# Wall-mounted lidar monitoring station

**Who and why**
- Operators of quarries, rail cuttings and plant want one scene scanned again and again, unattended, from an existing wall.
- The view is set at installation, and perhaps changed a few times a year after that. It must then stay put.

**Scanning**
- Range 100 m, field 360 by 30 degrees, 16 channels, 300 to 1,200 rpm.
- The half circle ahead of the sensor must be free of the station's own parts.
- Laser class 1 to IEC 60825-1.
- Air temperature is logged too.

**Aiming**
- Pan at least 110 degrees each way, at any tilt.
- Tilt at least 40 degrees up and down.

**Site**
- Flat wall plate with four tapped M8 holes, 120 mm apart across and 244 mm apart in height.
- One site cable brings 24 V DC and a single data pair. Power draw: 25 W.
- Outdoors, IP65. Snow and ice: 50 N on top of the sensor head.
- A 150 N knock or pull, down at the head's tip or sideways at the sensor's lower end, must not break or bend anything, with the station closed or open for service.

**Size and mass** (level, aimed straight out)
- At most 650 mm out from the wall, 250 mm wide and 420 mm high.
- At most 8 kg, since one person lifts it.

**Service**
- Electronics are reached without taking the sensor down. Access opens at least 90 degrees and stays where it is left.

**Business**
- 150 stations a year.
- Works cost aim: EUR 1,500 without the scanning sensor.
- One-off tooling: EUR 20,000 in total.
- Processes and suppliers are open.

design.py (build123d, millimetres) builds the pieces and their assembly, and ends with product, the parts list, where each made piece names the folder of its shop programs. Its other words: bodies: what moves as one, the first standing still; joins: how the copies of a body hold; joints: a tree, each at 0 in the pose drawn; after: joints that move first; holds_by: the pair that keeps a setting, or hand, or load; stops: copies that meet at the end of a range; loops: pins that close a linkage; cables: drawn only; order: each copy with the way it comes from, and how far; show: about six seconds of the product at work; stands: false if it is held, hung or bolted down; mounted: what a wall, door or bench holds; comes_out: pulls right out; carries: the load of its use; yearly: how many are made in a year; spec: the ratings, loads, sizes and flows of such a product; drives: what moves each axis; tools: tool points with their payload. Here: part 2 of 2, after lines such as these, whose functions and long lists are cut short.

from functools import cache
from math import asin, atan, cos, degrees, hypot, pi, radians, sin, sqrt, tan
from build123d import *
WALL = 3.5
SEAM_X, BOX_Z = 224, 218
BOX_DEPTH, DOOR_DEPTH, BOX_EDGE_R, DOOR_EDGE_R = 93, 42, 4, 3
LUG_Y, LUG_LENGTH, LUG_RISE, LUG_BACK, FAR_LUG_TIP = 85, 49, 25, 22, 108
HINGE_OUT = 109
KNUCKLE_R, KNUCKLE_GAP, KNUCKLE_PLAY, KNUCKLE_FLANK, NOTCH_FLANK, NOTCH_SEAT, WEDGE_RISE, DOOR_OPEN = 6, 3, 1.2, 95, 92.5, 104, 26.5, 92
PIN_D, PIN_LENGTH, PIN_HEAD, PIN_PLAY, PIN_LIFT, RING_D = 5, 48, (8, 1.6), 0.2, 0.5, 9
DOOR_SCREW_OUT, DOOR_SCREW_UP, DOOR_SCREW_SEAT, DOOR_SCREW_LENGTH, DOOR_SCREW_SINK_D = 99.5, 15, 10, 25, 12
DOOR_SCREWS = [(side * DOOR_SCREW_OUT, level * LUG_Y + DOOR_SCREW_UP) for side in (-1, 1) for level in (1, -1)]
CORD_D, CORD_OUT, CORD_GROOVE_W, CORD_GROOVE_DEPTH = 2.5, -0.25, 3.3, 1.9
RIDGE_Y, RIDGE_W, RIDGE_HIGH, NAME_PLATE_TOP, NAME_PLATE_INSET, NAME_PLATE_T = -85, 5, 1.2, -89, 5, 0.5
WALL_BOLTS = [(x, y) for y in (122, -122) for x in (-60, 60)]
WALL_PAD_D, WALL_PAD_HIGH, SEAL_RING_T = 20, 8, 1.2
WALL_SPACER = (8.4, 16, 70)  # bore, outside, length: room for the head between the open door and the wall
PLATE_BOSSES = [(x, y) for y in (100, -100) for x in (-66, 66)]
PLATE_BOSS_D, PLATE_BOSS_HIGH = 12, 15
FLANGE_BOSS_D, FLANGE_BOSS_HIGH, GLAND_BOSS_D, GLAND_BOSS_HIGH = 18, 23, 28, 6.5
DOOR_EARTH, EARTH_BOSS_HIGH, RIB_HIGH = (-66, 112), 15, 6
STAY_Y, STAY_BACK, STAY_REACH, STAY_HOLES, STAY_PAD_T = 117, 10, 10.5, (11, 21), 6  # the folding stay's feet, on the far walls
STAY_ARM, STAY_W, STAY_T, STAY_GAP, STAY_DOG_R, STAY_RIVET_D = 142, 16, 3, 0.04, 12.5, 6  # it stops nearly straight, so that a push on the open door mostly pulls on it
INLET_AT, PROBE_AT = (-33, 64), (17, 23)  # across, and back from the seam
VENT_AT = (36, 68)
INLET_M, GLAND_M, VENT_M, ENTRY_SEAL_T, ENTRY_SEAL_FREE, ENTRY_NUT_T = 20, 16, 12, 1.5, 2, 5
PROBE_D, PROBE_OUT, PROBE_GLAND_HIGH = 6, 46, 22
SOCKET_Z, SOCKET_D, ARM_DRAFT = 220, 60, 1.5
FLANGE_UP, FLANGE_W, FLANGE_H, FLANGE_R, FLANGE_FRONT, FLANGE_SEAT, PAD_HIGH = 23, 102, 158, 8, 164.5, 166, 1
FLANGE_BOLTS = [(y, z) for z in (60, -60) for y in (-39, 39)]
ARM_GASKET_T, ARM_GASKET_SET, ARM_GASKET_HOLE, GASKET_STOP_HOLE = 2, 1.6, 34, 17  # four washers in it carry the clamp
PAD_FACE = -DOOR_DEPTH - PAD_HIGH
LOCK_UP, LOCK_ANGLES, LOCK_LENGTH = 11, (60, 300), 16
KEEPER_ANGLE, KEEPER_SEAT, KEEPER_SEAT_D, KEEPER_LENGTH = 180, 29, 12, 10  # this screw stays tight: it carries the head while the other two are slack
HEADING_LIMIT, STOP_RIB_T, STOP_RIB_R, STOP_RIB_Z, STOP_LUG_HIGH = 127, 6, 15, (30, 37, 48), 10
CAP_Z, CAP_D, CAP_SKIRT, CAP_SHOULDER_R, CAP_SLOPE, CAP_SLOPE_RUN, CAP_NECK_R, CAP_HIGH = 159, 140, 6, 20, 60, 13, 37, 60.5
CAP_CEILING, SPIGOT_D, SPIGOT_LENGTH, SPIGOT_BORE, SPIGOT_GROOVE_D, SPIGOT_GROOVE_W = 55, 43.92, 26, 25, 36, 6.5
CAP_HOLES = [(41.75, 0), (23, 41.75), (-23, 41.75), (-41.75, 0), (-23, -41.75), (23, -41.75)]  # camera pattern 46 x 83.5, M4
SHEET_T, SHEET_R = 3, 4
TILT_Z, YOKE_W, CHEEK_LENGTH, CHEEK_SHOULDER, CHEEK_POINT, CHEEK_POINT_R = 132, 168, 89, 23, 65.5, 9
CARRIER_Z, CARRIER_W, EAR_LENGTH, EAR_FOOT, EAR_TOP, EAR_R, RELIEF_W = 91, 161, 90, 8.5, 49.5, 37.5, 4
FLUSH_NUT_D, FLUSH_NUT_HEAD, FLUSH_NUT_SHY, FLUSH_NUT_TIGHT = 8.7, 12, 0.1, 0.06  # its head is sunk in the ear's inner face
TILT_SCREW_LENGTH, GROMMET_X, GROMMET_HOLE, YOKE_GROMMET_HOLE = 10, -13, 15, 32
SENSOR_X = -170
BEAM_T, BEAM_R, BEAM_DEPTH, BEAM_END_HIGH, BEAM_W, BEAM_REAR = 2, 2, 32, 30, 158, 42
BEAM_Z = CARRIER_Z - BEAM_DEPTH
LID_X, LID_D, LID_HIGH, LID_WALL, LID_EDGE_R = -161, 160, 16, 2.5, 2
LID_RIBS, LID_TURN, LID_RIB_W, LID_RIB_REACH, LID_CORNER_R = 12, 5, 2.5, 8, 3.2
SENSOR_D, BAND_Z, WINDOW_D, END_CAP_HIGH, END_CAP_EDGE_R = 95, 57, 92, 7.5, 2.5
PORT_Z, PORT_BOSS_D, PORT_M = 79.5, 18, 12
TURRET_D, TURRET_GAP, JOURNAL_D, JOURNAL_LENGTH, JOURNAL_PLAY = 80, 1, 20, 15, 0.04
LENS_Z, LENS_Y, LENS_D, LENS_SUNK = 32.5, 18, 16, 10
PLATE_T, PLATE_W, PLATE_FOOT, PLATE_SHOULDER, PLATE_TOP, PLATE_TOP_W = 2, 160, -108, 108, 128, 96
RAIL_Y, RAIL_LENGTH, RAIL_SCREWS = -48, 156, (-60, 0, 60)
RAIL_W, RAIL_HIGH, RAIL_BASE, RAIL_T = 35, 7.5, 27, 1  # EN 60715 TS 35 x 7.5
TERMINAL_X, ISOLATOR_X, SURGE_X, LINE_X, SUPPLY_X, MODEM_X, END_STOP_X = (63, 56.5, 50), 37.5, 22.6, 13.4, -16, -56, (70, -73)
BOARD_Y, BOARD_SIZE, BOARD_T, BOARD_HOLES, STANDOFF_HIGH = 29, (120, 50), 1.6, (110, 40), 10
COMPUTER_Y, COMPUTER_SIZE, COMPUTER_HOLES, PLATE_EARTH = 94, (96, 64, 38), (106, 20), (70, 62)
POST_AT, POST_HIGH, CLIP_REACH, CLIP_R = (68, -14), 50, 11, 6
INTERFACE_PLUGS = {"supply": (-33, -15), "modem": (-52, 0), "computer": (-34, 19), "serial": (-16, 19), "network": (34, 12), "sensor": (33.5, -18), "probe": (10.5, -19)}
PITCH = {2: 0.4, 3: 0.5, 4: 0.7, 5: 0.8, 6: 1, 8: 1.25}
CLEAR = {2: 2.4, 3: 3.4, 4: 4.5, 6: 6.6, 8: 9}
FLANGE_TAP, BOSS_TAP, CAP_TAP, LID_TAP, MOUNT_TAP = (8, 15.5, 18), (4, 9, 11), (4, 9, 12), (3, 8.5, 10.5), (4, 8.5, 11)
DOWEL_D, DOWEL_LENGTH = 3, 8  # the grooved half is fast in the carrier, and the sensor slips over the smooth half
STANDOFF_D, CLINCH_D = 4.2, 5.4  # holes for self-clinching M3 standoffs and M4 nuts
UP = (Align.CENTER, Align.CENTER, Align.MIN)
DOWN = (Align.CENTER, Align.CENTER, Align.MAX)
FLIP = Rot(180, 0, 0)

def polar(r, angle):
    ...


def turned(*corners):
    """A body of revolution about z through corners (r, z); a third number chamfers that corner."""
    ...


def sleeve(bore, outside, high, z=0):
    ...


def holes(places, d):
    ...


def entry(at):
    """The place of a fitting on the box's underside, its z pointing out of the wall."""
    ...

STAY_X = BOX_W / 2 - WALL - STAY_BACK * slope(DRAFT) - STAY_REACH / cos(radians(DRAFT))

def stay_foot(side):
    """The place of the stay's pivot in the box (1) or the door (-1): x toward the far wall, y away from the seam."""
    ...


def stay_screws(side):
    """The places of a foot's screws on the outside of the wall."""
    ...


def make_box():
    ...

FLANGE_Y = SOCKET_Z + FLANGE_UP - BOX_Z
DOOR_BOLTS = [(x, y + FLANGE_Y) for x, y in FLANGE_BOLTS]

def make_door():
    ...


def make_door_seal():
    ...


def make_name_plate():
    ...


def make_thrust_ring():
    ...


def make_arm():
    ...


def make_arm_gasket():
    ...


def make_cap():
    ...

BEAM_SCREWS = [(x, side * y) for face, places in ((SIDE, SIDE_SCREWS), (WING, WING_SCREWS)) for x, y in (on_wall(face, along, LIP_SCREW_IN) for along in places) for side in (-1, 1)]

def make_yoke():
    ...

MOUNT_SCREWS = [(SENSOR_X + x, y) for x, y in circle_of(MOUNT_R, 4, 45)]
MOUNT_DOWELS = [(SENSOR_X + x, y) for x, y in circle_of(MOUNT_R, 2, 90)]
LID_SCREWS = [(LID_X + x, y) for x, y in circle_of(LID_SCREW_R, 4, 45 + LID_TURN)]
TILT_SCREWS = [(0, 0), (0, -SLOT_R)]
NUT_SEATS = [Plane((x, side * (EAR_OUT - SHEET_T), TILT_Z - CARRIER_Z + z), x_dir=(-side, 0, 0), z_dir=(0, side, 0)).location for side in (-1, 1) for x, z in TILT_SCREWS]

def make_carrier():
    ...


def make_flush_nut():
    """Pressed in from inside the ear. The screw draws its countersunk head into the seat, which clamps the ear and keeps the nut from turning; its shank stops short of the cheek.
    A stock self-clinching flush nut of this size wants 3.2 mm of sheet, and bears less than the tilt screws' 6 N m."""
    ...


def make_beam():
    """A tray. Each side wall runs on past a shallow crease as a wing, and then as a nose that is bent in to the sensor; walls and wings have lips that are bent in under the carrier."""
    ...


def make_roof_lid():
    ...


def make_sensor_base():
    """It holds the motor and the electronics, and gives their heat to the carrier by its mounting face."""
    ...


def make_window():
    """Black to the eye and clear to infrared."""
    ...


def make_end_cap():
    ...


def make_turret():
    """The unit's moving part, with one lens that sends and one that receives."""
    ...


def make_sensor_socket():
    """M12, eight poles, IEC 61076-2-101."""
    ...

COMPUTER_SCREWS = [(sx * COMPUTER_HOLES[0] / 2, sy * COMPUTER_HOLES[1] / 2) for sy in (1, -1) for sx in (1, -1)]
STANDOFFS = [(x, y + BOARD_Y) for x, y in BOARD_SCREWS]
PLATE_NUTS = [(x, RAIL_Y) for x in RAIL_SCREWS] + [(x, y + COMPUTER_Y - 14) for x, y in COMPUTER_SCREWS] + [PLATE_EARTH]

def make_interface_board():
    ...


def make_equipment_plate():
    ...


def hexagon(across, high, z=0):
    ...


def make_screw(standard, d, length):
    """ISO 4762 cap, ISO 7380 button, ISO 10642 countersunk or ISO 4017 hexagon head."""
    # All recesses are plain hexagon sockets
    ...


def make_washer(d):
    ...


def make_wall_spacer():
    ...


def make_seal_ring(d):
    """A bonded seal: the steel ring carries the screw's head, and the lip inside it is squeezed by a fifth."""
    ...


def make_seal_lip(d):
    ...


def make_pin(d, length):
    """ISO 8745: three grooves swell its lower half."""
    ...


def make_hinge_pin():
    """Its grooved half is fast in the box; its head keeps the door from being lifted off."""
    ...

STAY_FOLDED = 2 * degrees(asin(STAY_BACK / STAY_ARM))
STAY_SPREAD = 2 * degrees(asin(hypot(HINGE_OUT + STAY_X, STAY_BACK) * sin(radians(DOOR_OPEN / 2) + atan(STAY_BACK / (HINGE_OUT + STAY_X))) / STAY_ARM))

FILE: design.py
def make_stay_foot():
    near, far, top = STAY_HOLES[0] - 4, STAY_HOLES[1] + 4, 2 * STAY_T + 1.5 * STAY_GAP
    with BuildPart() as foot:
        with Locations((STAY_REACH, near, 0)):
            Box(STAY_PAD_T, far - near, 2 * top, align=(Align.MAX, Align.MIN, Align.CENTER))
        with BuildSketch(Plane.XY.offset(top)):
            Circle(STAY_W / 2)
            Polygon((-STAY_W / 2, 0), (STAY_W / 2, 0), (STAY_REACH, near), (STAY_REACH, far), (STAY_REACH - STAY_PAD_T, far), align=None)
            Circle(STAY_RIVET_D / 2, mode=Mode.SUBTRACT)
        extrude(amount=-STAY_T)
        with Locations(*[Location((STAY_REACH, y, 0), (0, 90, 0)) for y in STAY_HOLES]):
            Cylinder(2, STAY_PAD_T, align=DOWN, mode=Mode.SUBTRACT)
    return foot.part


def make_stay_arm(dog=False):
    """From the knee along x. One of the two has a dog, which meets the other's edge when the door is open."""
    with BuildPart() as arm:
        with BuildSketch(Plane.XY.offset(STAY_GAP / 2)):
            with Locations((STAY_ARM / 2, 0)):
                SlotCenterToCenter(STAY_ARM, STAY_W)
        extrude(amount=STAY_T)
        if dog:
            with Locations((0, 0, STAY_GAP / 2)):
                Cylinder(STAY_DOG_R, STAY_T, align=UP)
            with BuildSketch(Plane.XY.offset(STAY_GAP / 2)):
                Circle(STAY_DOG_R)
                with Locations(Rot(0, 0, -STAY_SPREAD) * Pos(0, -STAY_W / 2)):
                    Rectangle(STAY_W, STAY_W, align=(Align.MIN, Align.MAX), mode=Mode.INTERSECT)
                Circle(STAY_W / 2 + 0.2, mode=Mode.SUBTRACT)
            extrude(amount=-STAY_T)
        extrude(holes([(0, 0), (STAY_ARM, 0)], STAY_RIVET_D + 0.1), amount=2 * STAY_T, mode=Mode.SUBTRACT)
    return arm.part


def make_stay_rivet():
    # The spring washers that brake the knee are not drawn
    r, grip = STAY_RIVET_D / 2, STAY_T + STAY_GAP
    return turned((0, -grip - 1.2), (r + 1.5, -grip - 1.2, 0.4), (r + 1.5, -grip), (r, -grip), (r, grip), (r + 1.5, grip), (r + 1.5, grip + 1.2, 0.4), (0, grip + 1.2))


def make_clinch_nut():
    return turned((2, -0.9), (CLINCH_D / 2, -0.9), (CLINCH_D / 2, 0), (3.95, 0), (3.95, 2), (2, 2))


def make_standoff(length):
    return sleeve(3, STANDOFF_D, length)


def make_stud():
    return turned((0, 0), (2, 0), (2, 10, 0.48), (0, 10))


def make_spacer(length):
    with BuildPart() as spacer:
        add(hexagon(8, length))
        with Locations(Pos(0, 0, length), FLIP):
            Cylinder(2, 12, align=DOWN, mode=Mode.SUBTRACT)
    return spacer.part


def make_cable_clip():
    """DIN 3016, rubber-lined, for 8 mm."""
    with BuildPart() as clip:
        with BuildSketch(Plane.XZ):
            with Locations((-CLIP_REACH, 0)):
                Rectangle(CLIP_REACH + 5, 1.6, align=Align.MIN)
            with Locations((-CLIP_REACH, CLIP_R)):
                Circle(CLIP_R + 0.1)
                Circle(4, mode=Mode.SUBTRACT)
        extrude(amount=5, both=True)
        Cylinder(CLEAR[4] / 2, 4, mode=Mode.SUBTRACT)
    return clip.part


def make_gland(high, thread=12):
    """M16 x 1.5, for 5 to 9 mm cable."""
    with BuildPart() as gland:
        add(turned((0, -thread), (8, -thread), (8, 0), (7.6, 3.5), (7.6, 5.5), (10.6, 5.5), (10.6, high - 6), (10, high - 3.5), (7.6, high), (0, high)))
        add(hexagon(19, 3.5))
        add(turned((0, -thread), (5, -thread), (5, 15), (4, 16), (4, high), (0, high)), mode=Mode.SUBTRACT)
    return gland.part


def make_entry_seal(d):
    return sleeve(d, d + 5, ENTRY_SEAL_FREE, ENTRY_SEAL_T - ENTRY_SEAL_FREE)


def make_entry_nut(d):
    with BuildPart() as nut:
        add(hexagon(d + 5, ENTRY_NUT_T))
        Cylinder(d / 2, ENTRY_NUT_T, align=UP, mode=Mode.SUBTRACT)
    return nut.part


def make_probe():
    """A stainless sheath with a sleeve where the gland grips it."""
    return turned((0, -12), (4, -12), (4, PROBE_GLAND_HIGH - 1), (PROBE_D / 2, PROBE_GLAND_HIGH - 1), (PROBE_D / 2, PROBE_OUT, 1.2), (0, PROBE_OUT))


def make_vent():
    with BuildPart() as vent:
        add(turned((0, -11), (VENT_M / 2, -11), (VENT_M / 2, 0), (7.5, 0), (7.5, 5.5, 1), (0, 5.5)))
        add(hexagon(16, 2.5))
    return vent.part


def make_inlet_socket():
    return turned((0, -18), (8, -18), (8, -11), (INLET_M / 2, -11), (INLET_M / 2, 0), (12.5, 0), (12.5, 9.5, 1), (INLET_M / 2, 9.5), (INLET_M / 2, 21, 0.6), (7, 21), (7, 10), (0, 10))


def make_inlet_ring():
    return sleeve(INLET_M, 23.5, 1.5)


def make_inlet_cap():
    """A fluted screw cap; its tether curls back to the socket's flange."""
    with BuildPart() as cap:
        add(turned((INLET_M / 2, 0), (11.2, 0), (11.2, 4), (12.5, 5), (12.5, 16, 1), (0, 16), (0, 12), (INLET_M / 2, 12)))
        with Locations((0, 0, 5)):
            with PolarLocations(13.6, 10):
                Cylinder(2, 11, align=UP, mode=Mode.SUBTRACT)
        with BuildLine(Plane.XZ) as tether:
            Spline((0, 16.5), (13, 19.5), (26, 6), (22, -6.5), (12.9, -9), tangents=((1, 0.2), (-1, 0)))
        with BuildSketch(Plane(tether.line @ 0, z_dir=tether.line % 0)):
            Circle(1.2)
        sweep(path=tether.line)
    return cap.part


def make_grommet(hole):
    r = hole / 2
    return turned((5.5, -2), (r + 2.5, -2, 0.8), (r + 2.5, 0), (r, 0), (r, SHEET_T), (r + 2, SHEET_T), (r + 2, SHEET_T + 2), (7.5, SHEET_T + 3), (7.5, SHEET_T + 6.5, 0.8), (5.5, SHEET_T + 6.5))


def make_toothed_washer():
    """DIN 6797, M4."""
    return sleeve(4.3, 8, 0.5)


def make_eye(t):
    """A crimped ring terminal for M4."""
    with BuildPart() as tag:
        with BuildSketch():
            Circle(4.5)
            Rectangle(12, 5, align=(Align.MIN, Align.CENTER))
            Circle(2.15, mode=Mode.SUBTRACT)
        extrude(amount=t)
        with Locations(Location((11, 0, 2.5), (0, 90, 0))):
            Cylinder(2.4, 7)
    return tag.part


def make_rail():
    with BuildPart() as rail:
        with BuildSketch(Plane.YZ):
            w, b, t = RAIL_W / 2, RAIL_BASE / 2, RAIL_T
            half = [(b, 0), (b, RAIL_HIGH - t), (w, RAIL_HIGH - t), (w, RAIL_HIGH), (b - t, RAIL_HIGH), (b - t, t)]
            Polygon(*half, *[(-y, z) for y, z in half[::-1]], align=None)
        extrude(amount=RAIL_LENGTH / 2, both=True)
        extrude(holes([(x, 0) for x in RAIL_SCREWS], CLEAR[4]), amount=RAIL_T, mode=Mode.SUBTRACT)
    return rail.part


def rail_device(width, high, shoulder, nose, nose_high, poles):
    """A housing that clips on the rail, whose top is at z = 0, with screw terminals on both shoulders."""
    with BuildPart() as device:
        with BuildSketch(Plane.YZ):
            y, hook = high / 2, RAIL_W / 2
            half = [(hook + 0.05, 0), (hook + 0.05, -RAIL_T - 0.05), (hook - 0.6, -RAIL_T - 0.05), (hook + 0.5, -4), (y, -4), (y, shoulder), (nose_high / 2, shoulder), (nose_high / 2, nose)]
            Polygon(*half, *[(-a, b) for a, b in half[::-1]], align=None)
        extrude(amount=width / 2, both=True)
        with Locations((0, 0, shoulder)):
            with GridLocations(width / poles, (high + nose_high) / 2, poles, 2):
                Cylinder(min(2.5, width / 3), 6, mode=Mode.SUBTRACT)
    return device.part


def make_terminal():
    return rail_device(6.2, 48, 32, 40, 14, 1)


def make_end_stop():
    return rail_device(6, 44, 22, 28, 14, 1)


def make_isolator():
    with BuildPart() as isolator:
        add(rail_device(17.5, 80, 40, 58, 45, 1))
        with Locations((0, 8, 58)):
            Box(12, 8, 6, align=UP)
    return isolator.part


def make_surge_protector():
    return rail_device(12, 86, 40, 58, 45, 1)


def make_line_protector():
    return rail_device(6.2, 86, 40, 58, 45, 1)


def make_power_supply():
    return rail_device(52.5, 88, 34, 52, 45, 6)


def make_modem():
    return rail_device(26, 86, 50, 62, 60, 3)


def make_computer():
    """A finned case on two ears; its sockets are in the lower face."""
    w, h, deep = COMPUTER_SIZE
    with BuildPart() as computer:
        Box(w, h, deep, align=UP)
        with Locations((0, 0, deep)):
            with GridLocations(7, 0, 13, 1):
                Box(4, h, 12, mode=Mode.SUBTRACT)
        with BuildSketch():
            with Locations((0, -14)):
                Rectangle(COMPUTER_HOLES[0] + 10, COMPUTER_HOLES[1] + 12)
                add(holes(COMPUTER_SCREWS, CLEAR[4]), mode=Mode.SUBTRACT)
        extrude(amount=2)
    return computer.part


def make_sensor_plug():
    return turned((PORT_M / 2, 0), (7.4, 0), (7.4, 12), (6.8, 12), (6.8, 26), (5, 34), (0, 34), (0, 9), (PORT_M / 2, 9))


# ---------------------------------------------------------------- places

BOX = Plane((SEAM_X, 0, BOX_Z), x_dir=(0, 1, 0), z_dir=(1, 0, 0)).location
PLATE = Plane((SEAM_X + BOX_DEPTH - PLATE_BOSS_HIGH, 0, BOX_Z), x_dir=(0, -1, 0), z_dir=(-1, 0, 0)).location
RAIL = PLATE * Pos(0, RAIL_Y, PLATE_T + RAIL_HIGH)
INLET, PROBE, VENT = (BOX * entry(at) * Pos(0, 0, ENTRY_SEAL_T) for at in (INLET_AT, PROBE_AT, VENT_AT))
NUT_INSIDE = Pos(0, 0, -ENTRY_SEAL_T - WALL - ENTRY_NUT_T - 0.15)
WALL_PADS = [BOX * Pos(x, y, BOX_DEPTH - WALL_PAD_HIGH) * FLIP for x, y in WALL_BOLTS]
DOOR_GLAND = BOX * Pos(0, FLANGE_Y, GLAND_BOSS_HIGH - DOOR_DEPTH + ENTRY_SEAL_T)
DOOR_LUG = BOX * Location((*DOOR_EARTH, EARTH_BOSS_HIGH - DOOR_DEPTH), -90)
PLATE_LUG = PLATE * Location((*PLATE_EARTH, PLATE_T), -90)
STAY_FEET, STAY_SCREWS = [BOX * stay_foot(side) for side in (1, -1)], [BOX * place for side in (1, -1) for place in stay_screws(side)]
KNEE = BOX * Location((STAY_X - STAY_ARM * cos(radians(STAY_FOLDED / 2)), STAY_Y, 0), (90, 0, 0))
RADIAL = Location((0, 0, SOCKET_Z + LOCK_UP), (0, 90, 0))
CLIP = PLATE * Pos(*POST_AT, PLATE_T + POST_HIGH)
FLANGE = Plane((FLANGE_SEAT, 0, SOCKET_Z + FLANGE_UP), x_dir=(0, -1, 0), z_dir=(-1, 0, 0)).location
CHEEKS = [Plane((0, side * YOKE_W / 2, TILT_Z), x_dir=(-side, 0, 0), z_dir=(0, side, 0)).location for side in (-1, 1)]
SENSOR = Pos(SENSOR_X, 0, 0)
PORT = SENSOR * Location((SENSOR_D / 2, 0, PORT_Z), (0, 90, 0))
HINGES = [Pos(SEAM_X, -HINGE_OUT, BOX_Z + level * LUG_Y) for level in (1, -1)]

if __name__ == "__main__":
    earth_lug = make_eye(0.8)
    m4, m3, washer = make_screw("ISO7380", 4, 10), make_screw("ISO7380", 3, 6), make_washer(8)
    assembly = Compound(children=[
        BOX * make_box(),  # Box-1
        *[place * make_seal_ring(8) for place in WALL_PADS],  # Wall washer
        *[place * make_seal_lip(8) for place in WALL_PADS],  # Wall washer lip
        *[place * Pos(0, 0, SEAL_RING_T) * make_screw("ISO4017", 8, 100) for place in WALL_PADS],  # Wall bolt
        *[BOX * Pos(x, y, BOX_DEPTH) * make_wall_spacer() for x, y in WALL_BOLTS],  # Wall spacer
        INLET * Pos(0, 0, -ENTRY_SEAL_T) * make_entry_seal(INLET_M),  # Inlet seal-1
        INLET * make_inlet_socket(),  # Inlet socket-1
        INLET * NUT_INSIDE * make_entry_nut(INLET_M),  # Inlet nut-1
        INLET * Pos(0, 0, 9.5) * make_inlet_ring(),  # Inlet ring-1
        INLET * Location((0, 0, 10.7), 300) * make_inlet_cap(),  # Inlet cap-1
        PROBE * Pos(0, 0, -ENTRY_SEAL_T) * make_entry_seal(GLAND_M),  # Gland seal-1
        PROBE * make_gland(PROBE_GLAND_HIGH),  # Probe gland-1
        PROBE * NUT_INSIDE * make_entry_nut(GLAND_M),  # Gland nut-1
        PROBE * make_probe(),  # Temperature probe-1
        VENT * Pos(0, 0, -ENTRY_SEAL_T) * make_entry_seal(VENT_M),  # Vent seal-1
        VENT * make_vent(),  # Vent-1
        VENT * NUT_INSIDE * make_entry_nut(VENT_M),  # Vent nut-1
        PLATE * make_equipment_plate(),  # Equipment plate-1
        *[PLATE * Pos(x, y, PLATE_T) * make_screw("ISO7380", 4, 8) for x, y in PLATE_BOSSES],  # Plate screw
        *[place * make_stay_foot() for place in STAY_FEET],  # Stay foot
        KNEE * Rot(0, 0, STAY_FOLDED / 2) * make_stay_arm(dog=True),  # Stay stop arm-1
        KNEE * FLIP * Rot(0, 0, STAY_FOLDED / 2) * make_stay_arm(),  # Stay arm-1
        *[place * make_stay_rivet() for place in (*(foot * Pos(0, 0, STAY_T + STAY_GAP) for foot in STAY_FEET), KNEE)],  # Stay rivet
        *[place * make_seal_ring(4) for place in STAY_SCREWS],  # Stay washer
        *[place * make_seal_lip(4) for place in STAY_SCREWS],  # Stay washer lip
        *[place * Pos(0, 0, SEAL_RING_T) * m4 for place in STAY_SCREWS],  # Stay screw
        PLATE * Pos(*POST_AT) * make_stud(),  # Post stud-1
        PLATE * Pos(*POST_AT, PLATE_T) * make_spacer(POST_HIGH),  # Cable post-1
        CLIP * make_cable_clip(),  # Cable clip-1
        CLIP * Pos(0, 0, 1.6) * make_screw("ISO7380", 4, 8),  # Clip screw-1
        *[PLATE * Pos(x, y) * FLIP * make_clinch_nut() for x, y in PLATE_NUTS],  # Clinch nut
        *[PLATE * Pos(x, y) * make_standoff(STANDOFF_HIGH) for x, y in STANDOFFS],  # Standoff
        PLATE * Pos(0, RAIL_Y, PLATE_T) * make_rail(),  # Rail-1
        *[PLATE * Pos(x, RAIL_Y, PLATE_T + RAIL_T) * make_screw("ISO7380", 4, 6) for x in RAIL_SCREWS],  # Rail screw
        *[RAIL * Pos(x, 0) * make_terminal() for x in TERMINAL_X],  # Terminal
        *[RAIL * Pos(x, 0) * make_end_stop() for x in END_STOP_X],  # End stop
        RAIL * Pos(ISOLATOR_X, 0) * make_isolator(),  # Isolator-1
        RAIL * Pos(SURGE_X, 0) * make_surge_protector(),  # Surge protector-1
        RAIL * Pos(LINE_X, 0) * make_line_protector(),  # Line protector-1
        RAIL * Pos(SUPPLY_X, 0) * make_power_supply(),  # Power supply-1
        RAIL * Pos(MODEM_X, 0) * make_modem(),  # Modem-1
        PLATE * Pos(0, BOARD_Y, STANDOFF_HIGH) * make_interface_board(),  # Interface board-1
        *[PLATE * Pos(x, y, STANDOFF_HIGH + BOARD_T) * m3 for x, y in STANDOFFS],  # Interface screw
        PLATE * Pos(0, COMPUTER_Y, PLATE_T) * make_computer(),  # Computer-1
        *[PLATE * Pos(x, y, PLATE_T + 2) * make_screw("ISO7380", 4, 6) for x, y in PLATE_NUTS[3:7]],  # Computer screw
        *[place * earth_lug for place in (PLATE_LUG, DOOR_LUG)],  # Earth lug
        *[place * Pos(0, 0, 0.8) * make_toothed_washer() for place in (PLATE_LUG, DOOR_LUG)],  # Earth washer
        *[place * Pos(0, 0, 1.3) * make_screw("ISO7380", 4, 8) for place in (PLATE_LUG, DOOR_LUG)],  # Earth screw
        *[place * Pos(0, 0, LUG_LENGTH / 2 + PIN_LIFT - PIN_LENGTH) * make_hinge_pin() for place in HINGES],  # Hinge pin
        *[place * Pos(0, 0, -KNUCKLE_GAP / 2) * make_thrust_ring() for place in HINGES],  # Thrust ring
        BOX * make_door(),  # Door-1
        BOX * Pos(0, 0, CORD_D / 2 - CORD_GROOVE_DEPTH) * make_door_seal(),  # Door seal-1
        BOX * Pos(0, 0, -DOOR_DEPTH - NAME_PLATE_T) * make_name_plate(),  # Name plate-1
        *[BOX * Pos(x, y, -DOOR_SCREW_SEAT) * FLIP * make_screw("ISO4762", 6, DOOR_SCREW_LENGTH) for x, y in DOOR_SCREWS],  # Door screw
        DOOR_GLAND * Pos(0, 0, -ENTRY_SEAL_T) * make_entry_seal(GLAND_M),  # Gland seal-2
        DOOR_GLAND * make_gland(25),  # Door gland-1
        BOX * Pos(0, FLANGE_Y, PAD_FACE - ARM_GASKET_T) * make_arm_gasket(),  # Arm gasket-1
        *[BOX * Pos(x, y, PAD_FACE) * FLIP * washer for x, y in DOOR_BOLTS],  # Gasket stop
        Pos(0, 0, SOCKET_Z) * make_arm(),  # Arm-1
        *[FLANGE * Pos(x, y) * washer for x, y in FLANGE_BOLTS],  # Flange washer
        *[FLANGE * Pos(x, y, 1.6) * make_screw("ISO7380", 8, 30) for x, y in FLANGE_BOLTS],  # Flange screw
        *[Rot(0, 0, a) * RADIAL * Pos(0, 0, SPIGOT_GROOVE_D / 2 + LOCK_LENGTH) * make_screw("ISO4762", 6, LOCK_LENGTH) for a in LOCK_ANGLES],  # Lock screw
        Rot(0, 0, KEEPER_ANGLE) * RADIAL * Pos(0, 0, KEEPER_SEAT) * make_screw("ISO4762", 6, KEEPER_LENGTH),  # Keeper screw-1
        Pos(0, 0, CAP_Z) * make_cap(),  # Cap-1
        Pos(0, 0, CAP_Z) * FLIP * make_yoke(),  # Yoke-1
        *[Pos(x, y, CAP_Z - SHEET_T) * FLIP * m4 for x, y in CAP_HOLES],  # Yoke screw
        Pos(0, 0, CAP_Z - SHEET_T) * make_grommet(YOKE_GROMMET_HOLE),  # Yoke grommet-1
        Pos(GROMMET_X, 0, CARRIER_Z) * make_grommet(GROMMET_HOLE),  # Grommet-1
        Pos(0, 0, CARRIER_Z) * make_carrier(),  # Carrier plate-1
        *[Pos(0, 0, CARRIER_Z) * seat * make_flush_nut() for seat in NUT_SEATS],  # Flush nut
        *[cheek * Pos(x, y) * make_washer(6) for cheek in CHEEKS for x, y in TILT_SCREWS],  # Tilt washer
        *[cheek * Pos(x, y, 1.6) * make_screw("ISO4762", 6, TILT_SCREW_LENGTH) for cheek in CHEEKS for x, y in TILT_SCREWS],  # Tilt screw
        Pos(0, 0, BEAM_Z) * make_beam(),  # Beam-1
        *[Pos(x, y, CARRIER_Z - BEAM_T) * FLIP * make_clinch_nut() for x, y in BEAM_SCREWS],  # Beam nut
        *[Pos(x, y, CARRIER_Z + SHEET_T) * m4 for x, y in BEAM_SCREWS],  # Beam screw
        Location((LID_X, 0, CARRIER_Z + SHEET_T), LID_TURN) * make_roof_lid(),  # Roof lid-1
        *[Pos(x, y, CARRIER_Z) * FLIP * make_screw("ISO10642", 3, 10) for x, y in LID_SCREWS],  # Lid screw
        SENSOR * make_sensor_base(),  # Sensor base-1
        SENSOR * make_window(),  # Window-1
        SENSOR * make_end_cap(),  # End cap-1
        SENSOR * make_turret(),  # Turret-1
        PORT * make_sensor_socket(),  # Sensor socket-1
        *[Pos(x, y, CARRIER_Z + SHEET_T) * m4 for x, y in MOUNT_SCREWS],  # Sensor screw
        *[Pos(x, y, CARRIER_Z + DOWEL_LENGTH / 2) * FLIP * make_pin(DOWEL_D, DOWEL_LENGTH) for x, y in MOUNT_DOWELS],  # Dowel
        PORT * Pos(0, 0, 4) * make_sensor_plug(),  # Sensor plug-1
    ])


# ---------------------------------------------------------------- product

def copies(name, *numbers):
    """Copies of a piece: the first so many, or those from one number to another."""
    first, last = (1, *numbers)[-2:] if numbers else (1, 1)
    return [f"{name}-{k}" for k in range(first, last + 1)]


def made(name, material, finish, **more):
    return {name: {"folder": name.lower().replace(" ", "_"), "material": material, "finish": finish, **more}}


def bought(name, what, finish="stainless steel", **more):
    return {name: {"bought": what, "finish": finish, **more}}


def thread(male, d, pitch, z0, z1):
    return {"male": male, "d": d, "pitch": pitch, "from": [0, 0, z0], "to": [0, 0, z1]}


def point(place, x=0, y=0, z=0):
    return [round(v, 2) for v in (place * Pos(x, y, z)).position]


def way(place, x=0, y=0, z=1):
    return [round(v, 4) for v in ((place * Pos(x, y, z)).position - place.position).normalized()]


def put(names, side=None, travel=30, **more):
    return {"put": names.split(", ") if isinstance(names, str) else names, **({"from": side, "travel": travel} if side else {}), **more}


WHITE, BLACK, FRONT, BACK, ABOVE, BELOW = "#e4e4e2 paint", "#1b1c20 anodised", [-1, 0, 0], [1, 0, 0], [0, 0, 1], [0, 0, -1]
CAST, SHEET, BAR = "aluminium A356", "aluminium 5052-H32", "aluminium 6061-T6"
STAY_UNIT = f"folding friction stay, stainless, arms {STAY_ARM} x {STAY_W} x {STAY_T}, 2 N m at the knee, with end stop"
PROBE_UNIT = "temperature sensor DS18B20, 3.3 V, 6 mm sheath in an M16 gland"
# The lidar is ordered to these ratings, with its maker's laser certificate
LIDAR_UNIT = (f"spinning lidar {SENSOR_D} x {CARRIER_Z}, RoboSense Helios class, 12 V 10 W, IP67, Ethernet, 905 nm, laser class 1 (IEC 60825-1) with stall cut-off, "
              "16 channels, 360 x 30 degrees, 100 m, built-in brushless scan motor with encoder, 300 to 1200 rpm")
PIECES = [
    made("Box", CAST, WHITE), made("Door", CAST, WHITE), made("Arm", CAST, WHITE), made("Cap", CAST, WHITE),
    made("Yoke", SHEET, WHITE), made("Carrier plate", SHEET, WHITE), made("Beam", SHEET, WHITE), made("Equipment plate", SHEET, "aluminium"),
    made("Arm gasket", "rubber EPDM", "black rubber"), made("Name plate", "PC", "#1c1d30 plastic"),
    made("Thrust ring", "acetal (POM)", "white plastic"), made("Roof lid", "PC", "clear"),  # the lid is frosted, as the cutter leaves it
    made("Flush nut", "stainless steel 303", "stainless steel", threads=[thread(False, 6, 1, 0, SHEET_T - FLUSH_NUT_SHY)]),
    made("Interface board", "FR4", "green plastic"),
    *[bought(name, size) for size, names in {
        "ISO4017 M8x100": ["Wall bolt"], "ISO7380 M8x30": ["Flange screw"], "ISO7089 M8": ["Flange washer", "Gasket stop"],
        "ISO4762 M6x25": ["Door screw"], "ISO4762 M6x16": ["Lock screw"], "ISO4762 M6x10": ["Keeper screw", "Tilt screw"],
        "ISO7380 M4x6": ["Rail screw", "Computer screw"], "ISO7380 M4x8": ["Plate screw", "Earth screw", "Clip screw"],
        "ISO7380 M4x10": ["Yoke screw", "Beam screw", "Sensor screw", "Stay screw"],
        "ISO7380 M3x6": ["Interface screw"], "ISO10642 M3x10": ["Lid screw"],
        "CLINCH M4": ["Clinch nut", "Beam nut"], "STUD M4x10": ["Post stud"], "STANDOFF M3x10": ["Standoff"]}.items() for name in names],
    bought("Dowel", "half-length grooved pin ISO 8745 3 x 8, A1", material="stainless steel 303"),
    bought("Hinge pin", "headed hinge pin 5 x 48, grooved for half its length, A1", material="stainless steel 303"),
    *[bought(name + part, f"bonded sealing washer M{d}, stainless with an EPDM lip", finish, material=material) for name, d in (("Wall washer", 8), ("Stay washer", 4))
      for part, finish, material in (("", "stainless steel", "stainless steel 304"), (" lip", "black rubber", "rubber EPDM"))],
    bought("Tilt washer", "serrated conical lock washer NF E 25-511 M6", material="stainless steel 304"),
    bought("Earth washer", "toothed lock washer DIN 6797 M4", material="stainless steel 304"),
    bought("Wall spacer", f"plain round spacer for M8, {WALL_SPACER[1]} x {WALL_SPACER[2]}", "#c9cacc anodised", material=BAR),
    bought("Cable post", f"hexagon spacer M4 x {POST_HIGH}, tapped at both ends", "aluminium", material=BAR, threads=[thread(False, 4, 0.7, 0, 12), thread(False, 4, 0.7, POST_HIGH, POST_HIGH - 12)]),
    bought("Cable clip", "rubber-lined P-clip DIN 3016 for 8 mm", "zinc steel", material="galvanised steel DX51D", grams=4),
    bought("Stay foot", STAY_UNIT, material="stainless steel 304",
           threads=[{"male": False, "d": 4, "pitch": 0.7, "from": [STAY_REACH, y, 0], "to": [STAY_REACH - STAY_PAD_T, y, 0]} for y in STAY_HOLES]),
    *[bought(name, STAY_UNIT, material="stainless steel 304") for name in ("Stay stop arm", "Stay arm", "Stay rivet")],
    bought("Door seal", "silicone O-ring cord 2.5 mm, spliced", "grey rubber", material="silicone"),
    *[bought(name, f"grommet with sleeve, for a {hole} mm hole in 3 mm sheet", "black rubber", material="rubber EPDM") for name, hole in (("Grommet", GROMMET_HOLE), ("Yoke grommet", YOKE_GROMMET_HOLE))],
    bought("Probe gland", PROBE_UNIT, "#a9a9a6 plastic", material="PA6", grams=7, threads=[thread(True, GLAND_M, 1.5, 0, -12)]),
    bought("Door gland", "cable gland M16x1.5 IP68, long thread, for 5 to 9 mm", "#a9a9a6 plastic", material="PA6", grams=7, threads=[thread(True, GLAND_M, 1.5, 0, -12)]),
    *[bought(f"{name} seal", f"entry sealing washer M{d}", "#8c8c8a rubber" if d == GLAND_M else "black rubber", material="rubber EPDM") for name, d in (("Inlet", INLET_M), ("Gland", GLAND_M), ("Vent", VENT_M))],
    *[bought(f"{name} nut", f"entry lock nut M{d}x1.5", "black plastic", material="PA6", threads=[thread(False, d, 1.5, 0, ENTRY_NUT_T)]) for name, d in (("Inlet", INLET_M), ("Gland", GLAND_M), ("Vent", VENT_M))],
    bought("Inlet socket", "keyed panel socket IP67, 5 poles, 24 V 10 A and data pair", "black plastic", material="PA6", grams=16, threads=[thread(True, INLET_M, 1.5, 0, -11), thread(True, INLET_M, 1.5, 11, 21)]),
    bought("Inlet ring", "sealing ring 20 x 23.5 for the socket's cap", "#6f8f3a rubber", material="silicone"),
    bought("Inlet cap", "tethered dust cap M20", "black plastic", material="PA6", grams=5, threads=[thread(False, INLET_M, 1.5, 0, 12)]),
    bought("Vent", "membrane pressure vent M12x1.5 IP68", "#a9a9a6 plastic", material="PA6", grams=3, threads=[thread(True, VENT_M, 1.5, 0, -11)]),
    bought("Temperature probe", PROBE_UNIT, material="stainless steel 304", grams=10),
    bought("Earth lug", "ring terminal M4, 2.5 mm2", "tin", material="copper"),
    bought("Rail", "DIN rail EN 60715 35 x 7.5, cut to 156", "zinc steel", material="galvanised steel DX51D"),
    bought("Terminal", "rail terminal block 4 mm2, 32 A", "grey plastic", material="PA6 V0", grams=9),
    bought("End stop", "rail end clamp", "grey plastic", material="PA6 V0", grams=5),
    bought("Isolator", "fused isolator switch 48 V, fuse 4 A", "light grey plastic", material="PA6 V0", grams=55),
    bought("Surge protector", "surge protector 24 V 10 A, each pole to earth", "#c8452c plastic", material="PA6 V0", grams=55),
    bought("Line protector", "surge protector for one VDSL2 pair, each core to earth", "#d8b62c plastic", material="PA6 V0", grams=35),
    bought("Power supply", "DC converter, 9 to 36 V in, 12 V 60 W out", "dark grey plastic", material="PC V0", grams=200),
    bought("Modem", "VDSL2 line modem 12 V 3 W", "#33568c plastic", material="PC-ABS V0", grams=110),
    bought("Computer", "fanless computer 12 V 10 W, limited to 9 W in its firmware, two Ethernet ports", "dark grey paint", material="aluminium 6063-T6", grams=300),
    bought("Sensor base", LIDAR_UNIT, BLACK, material=BAR, grams=420,
           threads=[{"male": False, "d": 4, "pitch": PITCH[4], "from": point(Pos(x - SENSOR_X, y, CARRIER_Z)), "to": point(Pos(x - SENSOR_X, y, CARRIER_Z - MOUNT_TAP[1]))} for x, y in MOUNT_SCREWS]),
    bought("Window", LIDAR_UNIT, "#07080a plastic", material="PC", grams=50),
    bought("End cap", LIDAR_UNIT, BLACK, material=BAR, grams=70),
    bought("Turret", LIDAR_UNIT, BLACK, material=BAR, grams=350),
    bought("Sensor socket", LIDAR_UNIT, "nickel", material="brass C360", grams=10, threads=[thread(True, PORT_M, 1, 3, 13)]),
    bought("Sensor plug", "M12 field-wired cable plug IP67, 8 poles, A-coded, 2 A", "black plastic", material="PA6", grams=14, threads=[thread(False, PORT_M, 1, 0, 9)]),
]

def cable(d, finish, *legs):
    """Each leg: a body, a place on it, and there (x, y, z, heading) for each point of the way."""
    return {"d": d, "finish": finish, "through": [[body, point(place, *p[:3]), way(place, *p[3])] for body, place, *points in legs for p in points]}


def wire(d, colour, *points):
    return cable(d, f"{colour} plastic", ("box", PLATE, *points))


def socket(name, heading):
    x, y = INTERFACE_PLUGS[name]
    return x, y + BOARD_Y, STANDOFF_HIGH + BOARD_T, (0, 0, heading)


PX, NX, PY, NY, PZ, NZ = (1, 0, 0), (-1, 0, 0), (0, 1, 0), (0, -1, 0), (0, 0, 1), (0, 0, -1)
EARTH_X, MINUS_X, PLUS_X = TERMINAL_X
COMPUTER_FOOT = COMPUTER_Y - COMPUTER_SIZE[1] / 2
PLUG_RUN = 25  # an Ethernet plug with its boot

# Rails:  24 V, 1 A, 1.7 A at run-up (4 A fuse): inlet socket, terminals, fused isolator, surge protector, converter. The isolator cuts everything, the scan drive too.
#         12 V, 5 A: converter to the interface board, and from it by fuses to computer (0.75 A), modem (0.25 A) and, by a switch, the sensor (0.8 A, 2 A at run-up; 3 A fuse).
#         3.3 V: a regulator on the interface board (watchdog, probe).
# Lidar: the scan motor, its driver and encoder, and the lasers are inside the sealed unit, which takes 12 V and Ethernet by one M12 socket. It has no brake.
#        Its own interlock keeps the lasers off until the turret is up to speed, and cuts them if it stalls.
# Sensor cable: two pairs for 12 V, two for Ethernet; the P-clip and the door's gland grip it. Probe: three cores to the interface board.
# Data line: inlet socket, line protector, modem. Both protectors have a green lead to the earth terminal. The bare copper cable is the door's earth braid.
# The leads' small plugs are not drawn
CABLES = [
    cable(8, "black rubber",
          ("box", PLATE, socket("sensor", 1), (34.5, 10, 30, (0.1, -0.1, 1))), ("box", CLIP, (-CLIP_REACH, 0, CLIP_R, NY)), ("box", PLATE, (57, -64, 62, NY), (28, -94, 84, NX)),
          ("door", PLATE, (-22, -92, 86, NX), (-56, -56, 86, PY), (-56, -4, 74, (0, 1, -0.4)), (-28, FLANGE_Y, 59, PX)), ("door", DOOR_GLAND, (0, 0, 25, NZ), (0, 0, -12, NZ)),
          ("door", Location(), (150, 0, 243, NX), (90, 0, 257, (-1, 0, 0.3)), (30, 0, 270, NX)),
          ("yoke", Location(), (0, 0, 240, NZ), (0, 0, CAP_Z - 4, NZ)),
          ("head", Location(), (GROMMET_X, 0, CARRIER_Z + 4, (-0.22, 0, -1)), (-45, 0, 67, NX)), ("head", PORT, (0, 0, 38, NZ))),
    cable(2, "red plastic", ("box", INLET, (-4, 0, -18, NZ)), ("box", PLATE, (PLUS_X, -88, 24, PY), (PLUS_X, -72, 24, PY))),
    cable(2, "blue plastic", ("box", INLET, (-4, -3, -18, NZ)), ("box", PLATE, (MINUS_X, -88, 18, PY), (MINUS_X, -72, 18, PY))),
    cable(2, "green plastic", ("box", INLET, (-4, 3, -18, NZ)), ("box", PLATE, (EARTH_X, -88, 13, PY), (EARTH_X, -72, 13, PY))),
    wire(2, "red", (PLUS_X, -24, 28, PY), (PLUS_X, -5, 26, PY), (43, 2, 26, NX), (ISOLATOR_X - 2, -8, 26, NY)),
    wire(2, "red", (ISOLATOR_X + 3, -88, 42, NY), (33, -99, 42, NX), (SURGE_X + 3, -91, 42, PY)),
    wire(2, "blue", (MINUS_X, -72, 34, NY), (MINUS_X, -94, 35, NY), (38, -110, 38, NX), (SURGE_X - 3, -91, 42, PY)),
    wire(2, "red", (SURGE_X + 3, -5, 36, PY), (17, 3, 36, NX), (6, 3, 36, NX), (SUPPLY_X + 14, -4, 36, NY)),
    wire(2, "blue", (SURGE_X - 3, -5, 28, PY), (10, 3, 27, NX), (SUPPLY_X + 17, -4, 26, NY)),
    wire(2, "green", (EARTH_X, -72, 29, NY), (EARTH_X, -92, 29, NY), (43, -104, 30, NX), (SURGE_X, -91, 30, PY)),
    wire(2, "green", (EARTH_X, -72, 22, NY), (EARTH_X + 2, -98, 26, NY), (40, -116, 33, NX), (LINE_X, -91, 34, PY)),
    wire(2, "red", (INTERFACE_PLUGS["supply"][0] - 2, -4, 34, PY), (INTERFACE_PLUGS["supply"][0] - 2, *socket("supply", -1)[1:])),
    wire(2, "blue", (INTERFACE_PLUGS["supply"][0] + 2, -4, 34, PY), (INTERFACE_PLUGS["supply"][0] + 2, *socket("supply", -1)[1:])),
    wire(2, "green", (EARTH_X, -24, 20, PY), (61, -12, 19, PY), (PLATE_EARTH[0] - 3, 10, 16, PY), (PLATE_EARTH[0] - 1, PLATE_EARTH[1] - 14.5, 4.5, PY)),
    cable(2.5, "copper", ("box", PLATE_LUG, (14.5, 1, 2.5, PX)), ("box", PLATE, (74, 30, 30, PZ), (74, 10, 70, (0, -1, 1))), ("door", PLATE, (72, 10, 100, PY), (68, 70, 103, PY)), ("door", DOOR_LUG, (14.5, 0, 2.5, NX))),
    wire(3.5, "black", socket("computer", 1), (INTERFACE_PLUGS["computer"][0], COMPUTER_FOOT, 28, PY)),
    wire(3.5, "black", socket("serial", 1), (INTERFACE_PLUGS["serial"][0], COMPUTER_FOOT, 28, PY)),
    wire(3.5, "black", socket("modem", 1), (MODEM_X + 4, -5, 36, NY)),
    wire(4, "yellow", socket("network", 1), (*socket("network", 1)[:2], 52, PZ), (23, 31, 66, (-1, -0.9, 0)), (12, 21, 52, NZ), (12, COMPUTER_FOOT - PLUG_RUN, 30, PY), (12, COMPUTER_FOOT, 30, PY)),
    wire(4, "yellow", (-5, COMPUTER_FOOT, 30, NY), (-5, COMPUTER_FOOT - PLUG_RUN, 30, NY), (-20, 23, 36, (-1, 0, 0.4)), (-48, 34, 48, NX), (MODEM_X - 6, PLUG_RUN - 5, 48, NY), (MODEM_X - 6, -5, 48, NY)),
    cable(3, "grey plastic", ("box", INLET, (3, 0, -18, NZ)), ("box", PLATE, (LINE_X, -91, 20, PY))),
    wire(3, "grey", (LINE_X, -5, 45, PY), (3, 5, 45, NX), (-37, 5, 50, NX), (MODEM_X + 9, -5, 50, NY)),
    cable(3, "black plastic", ("box", PROBE, (0, 0, -12, NZ)), ("box", PLATE, (-14, -84, 68, PY), (-8, -12, 68, PY), (9, 11, 50, NZ), socket("probe", -1))),
]

HEADING_RANGE, TILT_RANGE = [-HEADING_LIMIT, HEADING_LIMIT], [-55, 50]
UNSCREWED = 360 * (DOOR_SCREW_LENGTH + 10)
ON_RAIL = copies("Terminal", 3) + copies("End stop", 2) + ["Isolator-1", "Surge protector-1", "Line protector-1", "Power supply-1", "Modem-1"]
STAY = [*copies("Stay foot", 2), "Stay stop arm-1", "Stay arm-1", *copies("Stay rivet", 3)]
LIDAR_CASE = ["Sensor base-1", "Window-1", "End cap-1", "Sensor socket-1"]


def stay_fixing(*numbers):
    """Screws of the stay's feet, from outside, each on its bonded seal."""
    return [put(names, way(STAY_SCREWS[k - 1])) for k in numbers for names in (f"Stay washer-{k}, Stay washer lip-{k}", f"Stay screw-{k}")]


def fitting(name, body, place):
    """A fitting of the box's underside: seal and body from outside, the nut from inside."""
    return [put(f"{name} seal-1", way(place)), put(body, way(place)), put(f"{name} nut-1", way(place, z=-1), 20)]


product = {
    "name": "Wall-mounted lidar monitoring station",
    "yearly": 150,
    "pieces": {name: piece for entry_ in PIECES for name, piece in entry_.items()},
    "stands": False,
    "mounted": [*copies("Wall spacer", 4), *copies("Wall bolt", 4)],
    # Lock and tilt screws are slackened to set their axis, and each stands with the body that has its thread
    "bodies": {
        "box": ["Box-1"],
        **{f"door screw {k}": [f"Door screw-{k}"] for k in range(1, 5)},
        "door": ["Door-1", "Door seal-1", "Name plate-1", "Gland seal-2", "Door gland-1", "Earth lug-2", "Earth washer-2", "Earth screw-2",
                 "Stay foot-2", "Stay rivet-2", *copies("Stay washer", 3, 4), *copies("Stay washer lip", 3, 4), *copies("Stay screw", 3, 4),
                 "Arm gasket-1", *copies("Gasket stop", 4), "Arm-1", *copies("Flange washer", 4), *copies("Flange screw", 4), *copies("Lock screw", 2), "Keeper screw-1"],
        "stay at the box": ["Stay stop arm-1", "Stay rivet-3"],
        "stay at the door": ["Stay arm-1"],
        "yoke": ["Cap-1", "Yoke-1", *copies("Yoke screw", 6), "Yoke grommet-1"],
        "head": ["Carrier plate-1", "Grommet-1", *copies("Flush nut", 4), *copies("Tilt washer", 4), *copies("Tilt screw", 4), "Beam-1", *copies("Beam nut", 8), *copies("Beam screw", 8),
                 "Roof lid-1", *copies("Lid screw", 4), *LIDAR_CASE, *copies("Sensor screw", 4), *copies("Dowel", 2), "Sensor plug-1"],
        "turret": ["Turret-1"],
    },
    # The M4 nuts, studs and standoffs in sheet are self-clinching: under the press the sheet flows into their undercut
    # The keeper screw, and the screws in the metal of yoke, beam and sensor, have a medium threadlocker, which is not listed as a join
    "joins": [
        *[[name, "Equipment plate-1", "press"] for name in copies("Clinch nut", 8) + copies("Standoff", 6) + ["Post stud-1"]],
        *[[name, "Rail-1", "snap"] for name in ON_RAIL],
        *[[name, "Box-1", "press"] for name in copies("Hinge pin", 2)],
        *[[name, "Carrier plate-1", "press"] for name in copies("Flush nut", 4) + copies("Dowel", 2)],
        *[[name, "Beam-1", "press"] for name in copies("Beam nut", 8)],
        ["Door seal-1", "Door-1", "glue"], ["Name plate-1", "Door-1", "glue"],
    ],
    "joints": [
        *[{"name": f"door screw {k}", "type": "screw", "on": "box", "moves": f"door screw {k}", "at": point(BOX, x, y), "axis": FRONT, "pitch": PITCH[6], "range": [0, UNSCREWED], "comes_out": True}
          for k, (x, y) in enumerate(DOOR_SCREWS, 1)],
        {"name": "door", "type": "hinge", "on": "box", "moves": "door", "at": [SEAM_X, -HINGE_OUT, BOX_Z], "axis": ABOVE, "range": [0, DOOR_OPEN], "holds_by": ["Stay stop arm-1", "Stay arm-1"],
         "after": {f"door screw {k}": UNSCREWED for k in range(1, 5)}},
        {"name": "stay", "type": "hinge", "on": "box", "moves": "stay at the box", "at": point(STAY_FEET[0]), "axis": ABOVE},
        {"name": "stay knee", "type": "hinge", "on": "stay at the box", "moves": "stay at the door", "at": point(KNEE), "axis": ABOVE},
        {"name": "heading", "type": "hinge", "on": "door", "moves": "yoke", "at": [0, 0, SOCKET_Z], "axis": ABOVE, "range": HEADING_RANGE, "holds_by": ["Lock screw-2", "Cap-1"]},
        {"name": "tilt", "type": "hinge", "on": "yoke", "moves": "head", "at": [0, 0, TILT_Z], "axis": [0, 1, 0], "range": TILT_RANGE, "holds_by": ["Tilt washer-2", "Yoke-1"]},
        {"name": "scan", "type": "hinge", "on": "head", "moves": "turret", "at": [SENSOR_X, 0, LENS_Z], "axis": ABOVE},
    ],
    "loops": [{"between": ["stay at the door", "door"], "at": point(STAY_FEET[1]), "axis": ABOVE}],
    "stops": [{"joint": "door", "at": DOOR_OPEN, "between": ["Stay stop arm-1", "Stay arm-1"]}, *({"joint": "heading", "at": end, "between": ["Cap-1", "Arm-1"]} for end in HEADING_RANGE),
              *({"joint": "tilt", "at": end, "between": ["Carrier plate-1", "Yoke-1"]} for end in TILT_RANGE)],
    # The torques of the lidar's own motor are an estimate
    "drives": [{"joint": "scan", "by": ["Sensor base-1", "Turret-1"], "rated": 0.03, "peak": 0.09, "speed": 7200}],
    "tools": [{"on": "Turret-1", "at": [SENSOR_X - TURRET_D / 2, 0, LENS_Z], "payload_kg": 0}],
    "cables": CABLES,
    # The lidar comes sealed and calibrated, and is never opened; its window keeps its film until the head is hung.
    # The sensor cable is drawn bare-ended through head, yoke, cap, arm and door before these are joined; with the door open, its gland is tightened and its screw plug wired.
    # Torques in N m: tilt screws 6 and 9 at most, with anti-seize paste; lock screws 4; sensor screws 1.5
    "order": [
        put("Box-1"),
        *fitting("Inlet", "Inlet socket-1", INLET), put("Inlet ring-1", way(INLET)), put("Inlet cap-1", way(INLET)),
        *fitting("Gland", "Probe gland-1, Temperature probe-1", PROBE),
        *fitting("Vent", "Vent-1", VENT),
        {"group": "equipment", "steps": [
            put("Equipment plate-1"), put(copies("Clinch nut", 8), BACK), put(copies("Standoff", 6), BACK), put("Post stud-1", BACK), put("Rail-1", FRONT), put(copies("Rail screw", 3), FRONT),
            put("Interface board-1", FRONT), put(copies("Interface screw", 6), FRONT), put("Computer-1", FRONT), put(copies("Computer screw", 4), FRONT, 50),
            put("Earth lug-1", FRONT), put("Earth washer-1", FRONT), put("Earth screw-1", FRONT), *[put(name, FRONT) for name in ON_RAIL],
            put("Cable post-1", FRONT, 70), put("Cable clip-1", FRONT), put("Clip screw-1", FRONT)]},
        put("@equipment", FRONT, 110), put(copies("Plate screw", 4), FRONT, 100),
        *[put(f"Wall washer-{k}, Wall washer lip-{k}", FRONT, 100) for k in range(1, 5)],
        put(copies("Wall spacer", 4), BACK), put(copies("Wall bolt", 4), FRONT, 200),
        {"group": "door", "steps": [put("Door-1"), put("Door seal-1", BACK), put("Name plate-1", FRONT), put("Gland seal-2", BACK, 40), put("Door gland-1", BACK, 50),
                                    put("Earth lug-2", BACK, 40), put("Earth washer-2", BACK, 40), put("Earth screw-2", BACK, 40), put(STAY, way(STAY_FEET[1], 0, -1, 0), 50), *stay_fixing(3, 4)]},
        put("@door", FRONT, 50), put(copies("Thrust ring", 2), [0, -1, 0], 20), put(copies("Hinge pin", 2), ABOVE, 55), *stay_fixing(1, 2),
        put("Arm gasket-1", FRONT, 40), put(copies("Gasket stop", 4), FRONT), put("Arm-1", FRONT, 40), put(copies("Flange washer", 4), FRONT), put(copies("Flange screw", 4), FRONT, 40),
        {"group": "yoke", "steps": [put("Yoke-1"), put("Yoke grommet-1", ABOVE), put("Cap-1", ABOVE), put(copies("Yoke screw", 6), BELOW, 70)]},
        put("@yoke", BELOW, 50), put("Keeper screw-1", [*polar(1, KEEPER_ANGLE), 0]), *[put(f"Lock screw-{k}", [*polar(1, a), 0]) for k, a in enumerate(LOCK_ANGLES, 1)],
        {"group": "beam", "steps": [put("Beam-1"), *[put(f"Beam nut-{k}", path=[[0, 0, -6], [0, -y / 3, 0], [0, 0, 30]]) for k, (x, y) in enumerate(BEAM_SCREWS, 1)]]},
        {"group": "head", "steps": [
            put("Carrier plate-1"), put(copies("Flush nut", 2), [0, 1, 0], 15), put(copies("Flush nut", 3, 4), [0, -1, 0], 15), put(copies("Dowel", 2), ABOVE), put("Grommet-1", ABOVE),
            put([*LIDAR_CASE, "Turret-1"], BELOW), put(copies("Sensor screw", 4), ABOVE), put("Sensor plug-1", BACK, 15),
            put("Roof lid-1", ABOVE), put(copies("Lid screw", 4), BELOW, 100), put("@beam", BELOW, 100), put(copies("Beam screw", 8), ABOVE)]},
        put("@head", BELOW, 60),
        put(copies("Tilt washer", 2), [0, -1, 0]), put(copies("Tilt screw", 2), [0, -1, 0]), put(copies("Tilt washer", 3, 4), [0, 1, 0]), put(copies("Tilt screw", 3, 4), [0, 1, 0]),
        put(copies("Door screw", 4), FRONT, 60),
    ],
    "show": [
        {"move": {"heading": 70, "scan": 360}, "seconds": 1.2},
        {"move": {"tilt": -35, "scan": 720}, "seconds": 1},
        {"move": {"heading": -60, "scan": 1440}, "seconds": 1.6},
        {"move": {"tilt": 25, "scan": 1800}, "seconds": 1},
        {"move": {"heading": 0, "tilt": 0, "scan": 2160}, "seconds": 1.2},
        {"move": {"scan": 3600}, "seconds": 1, "steady": True},
    ],
    "carries": [{"on": ["Roof lid-1"], "newtons": 50}],  # snow and ice
    "spec": {"size": [658, 223, 367], "grams": 7350, "volts": 24, "watts": 25, "ip": 65,  # 21 mm of the depth is bolt in the wall plate
             "loads": [{"on": "Carrier plate-1", "newtons": 150, "way": BELOW, "at": [SENSOR_X - 75, 0, CARRIER_Z + SHEET_T]}, {"on": "End cap-1", "newtons": 150, "way": [0, 1, 0]},
                       {"joint": "door", "newton_metres": 59}]},  # the same push on the end cap, with the door at its stop
}
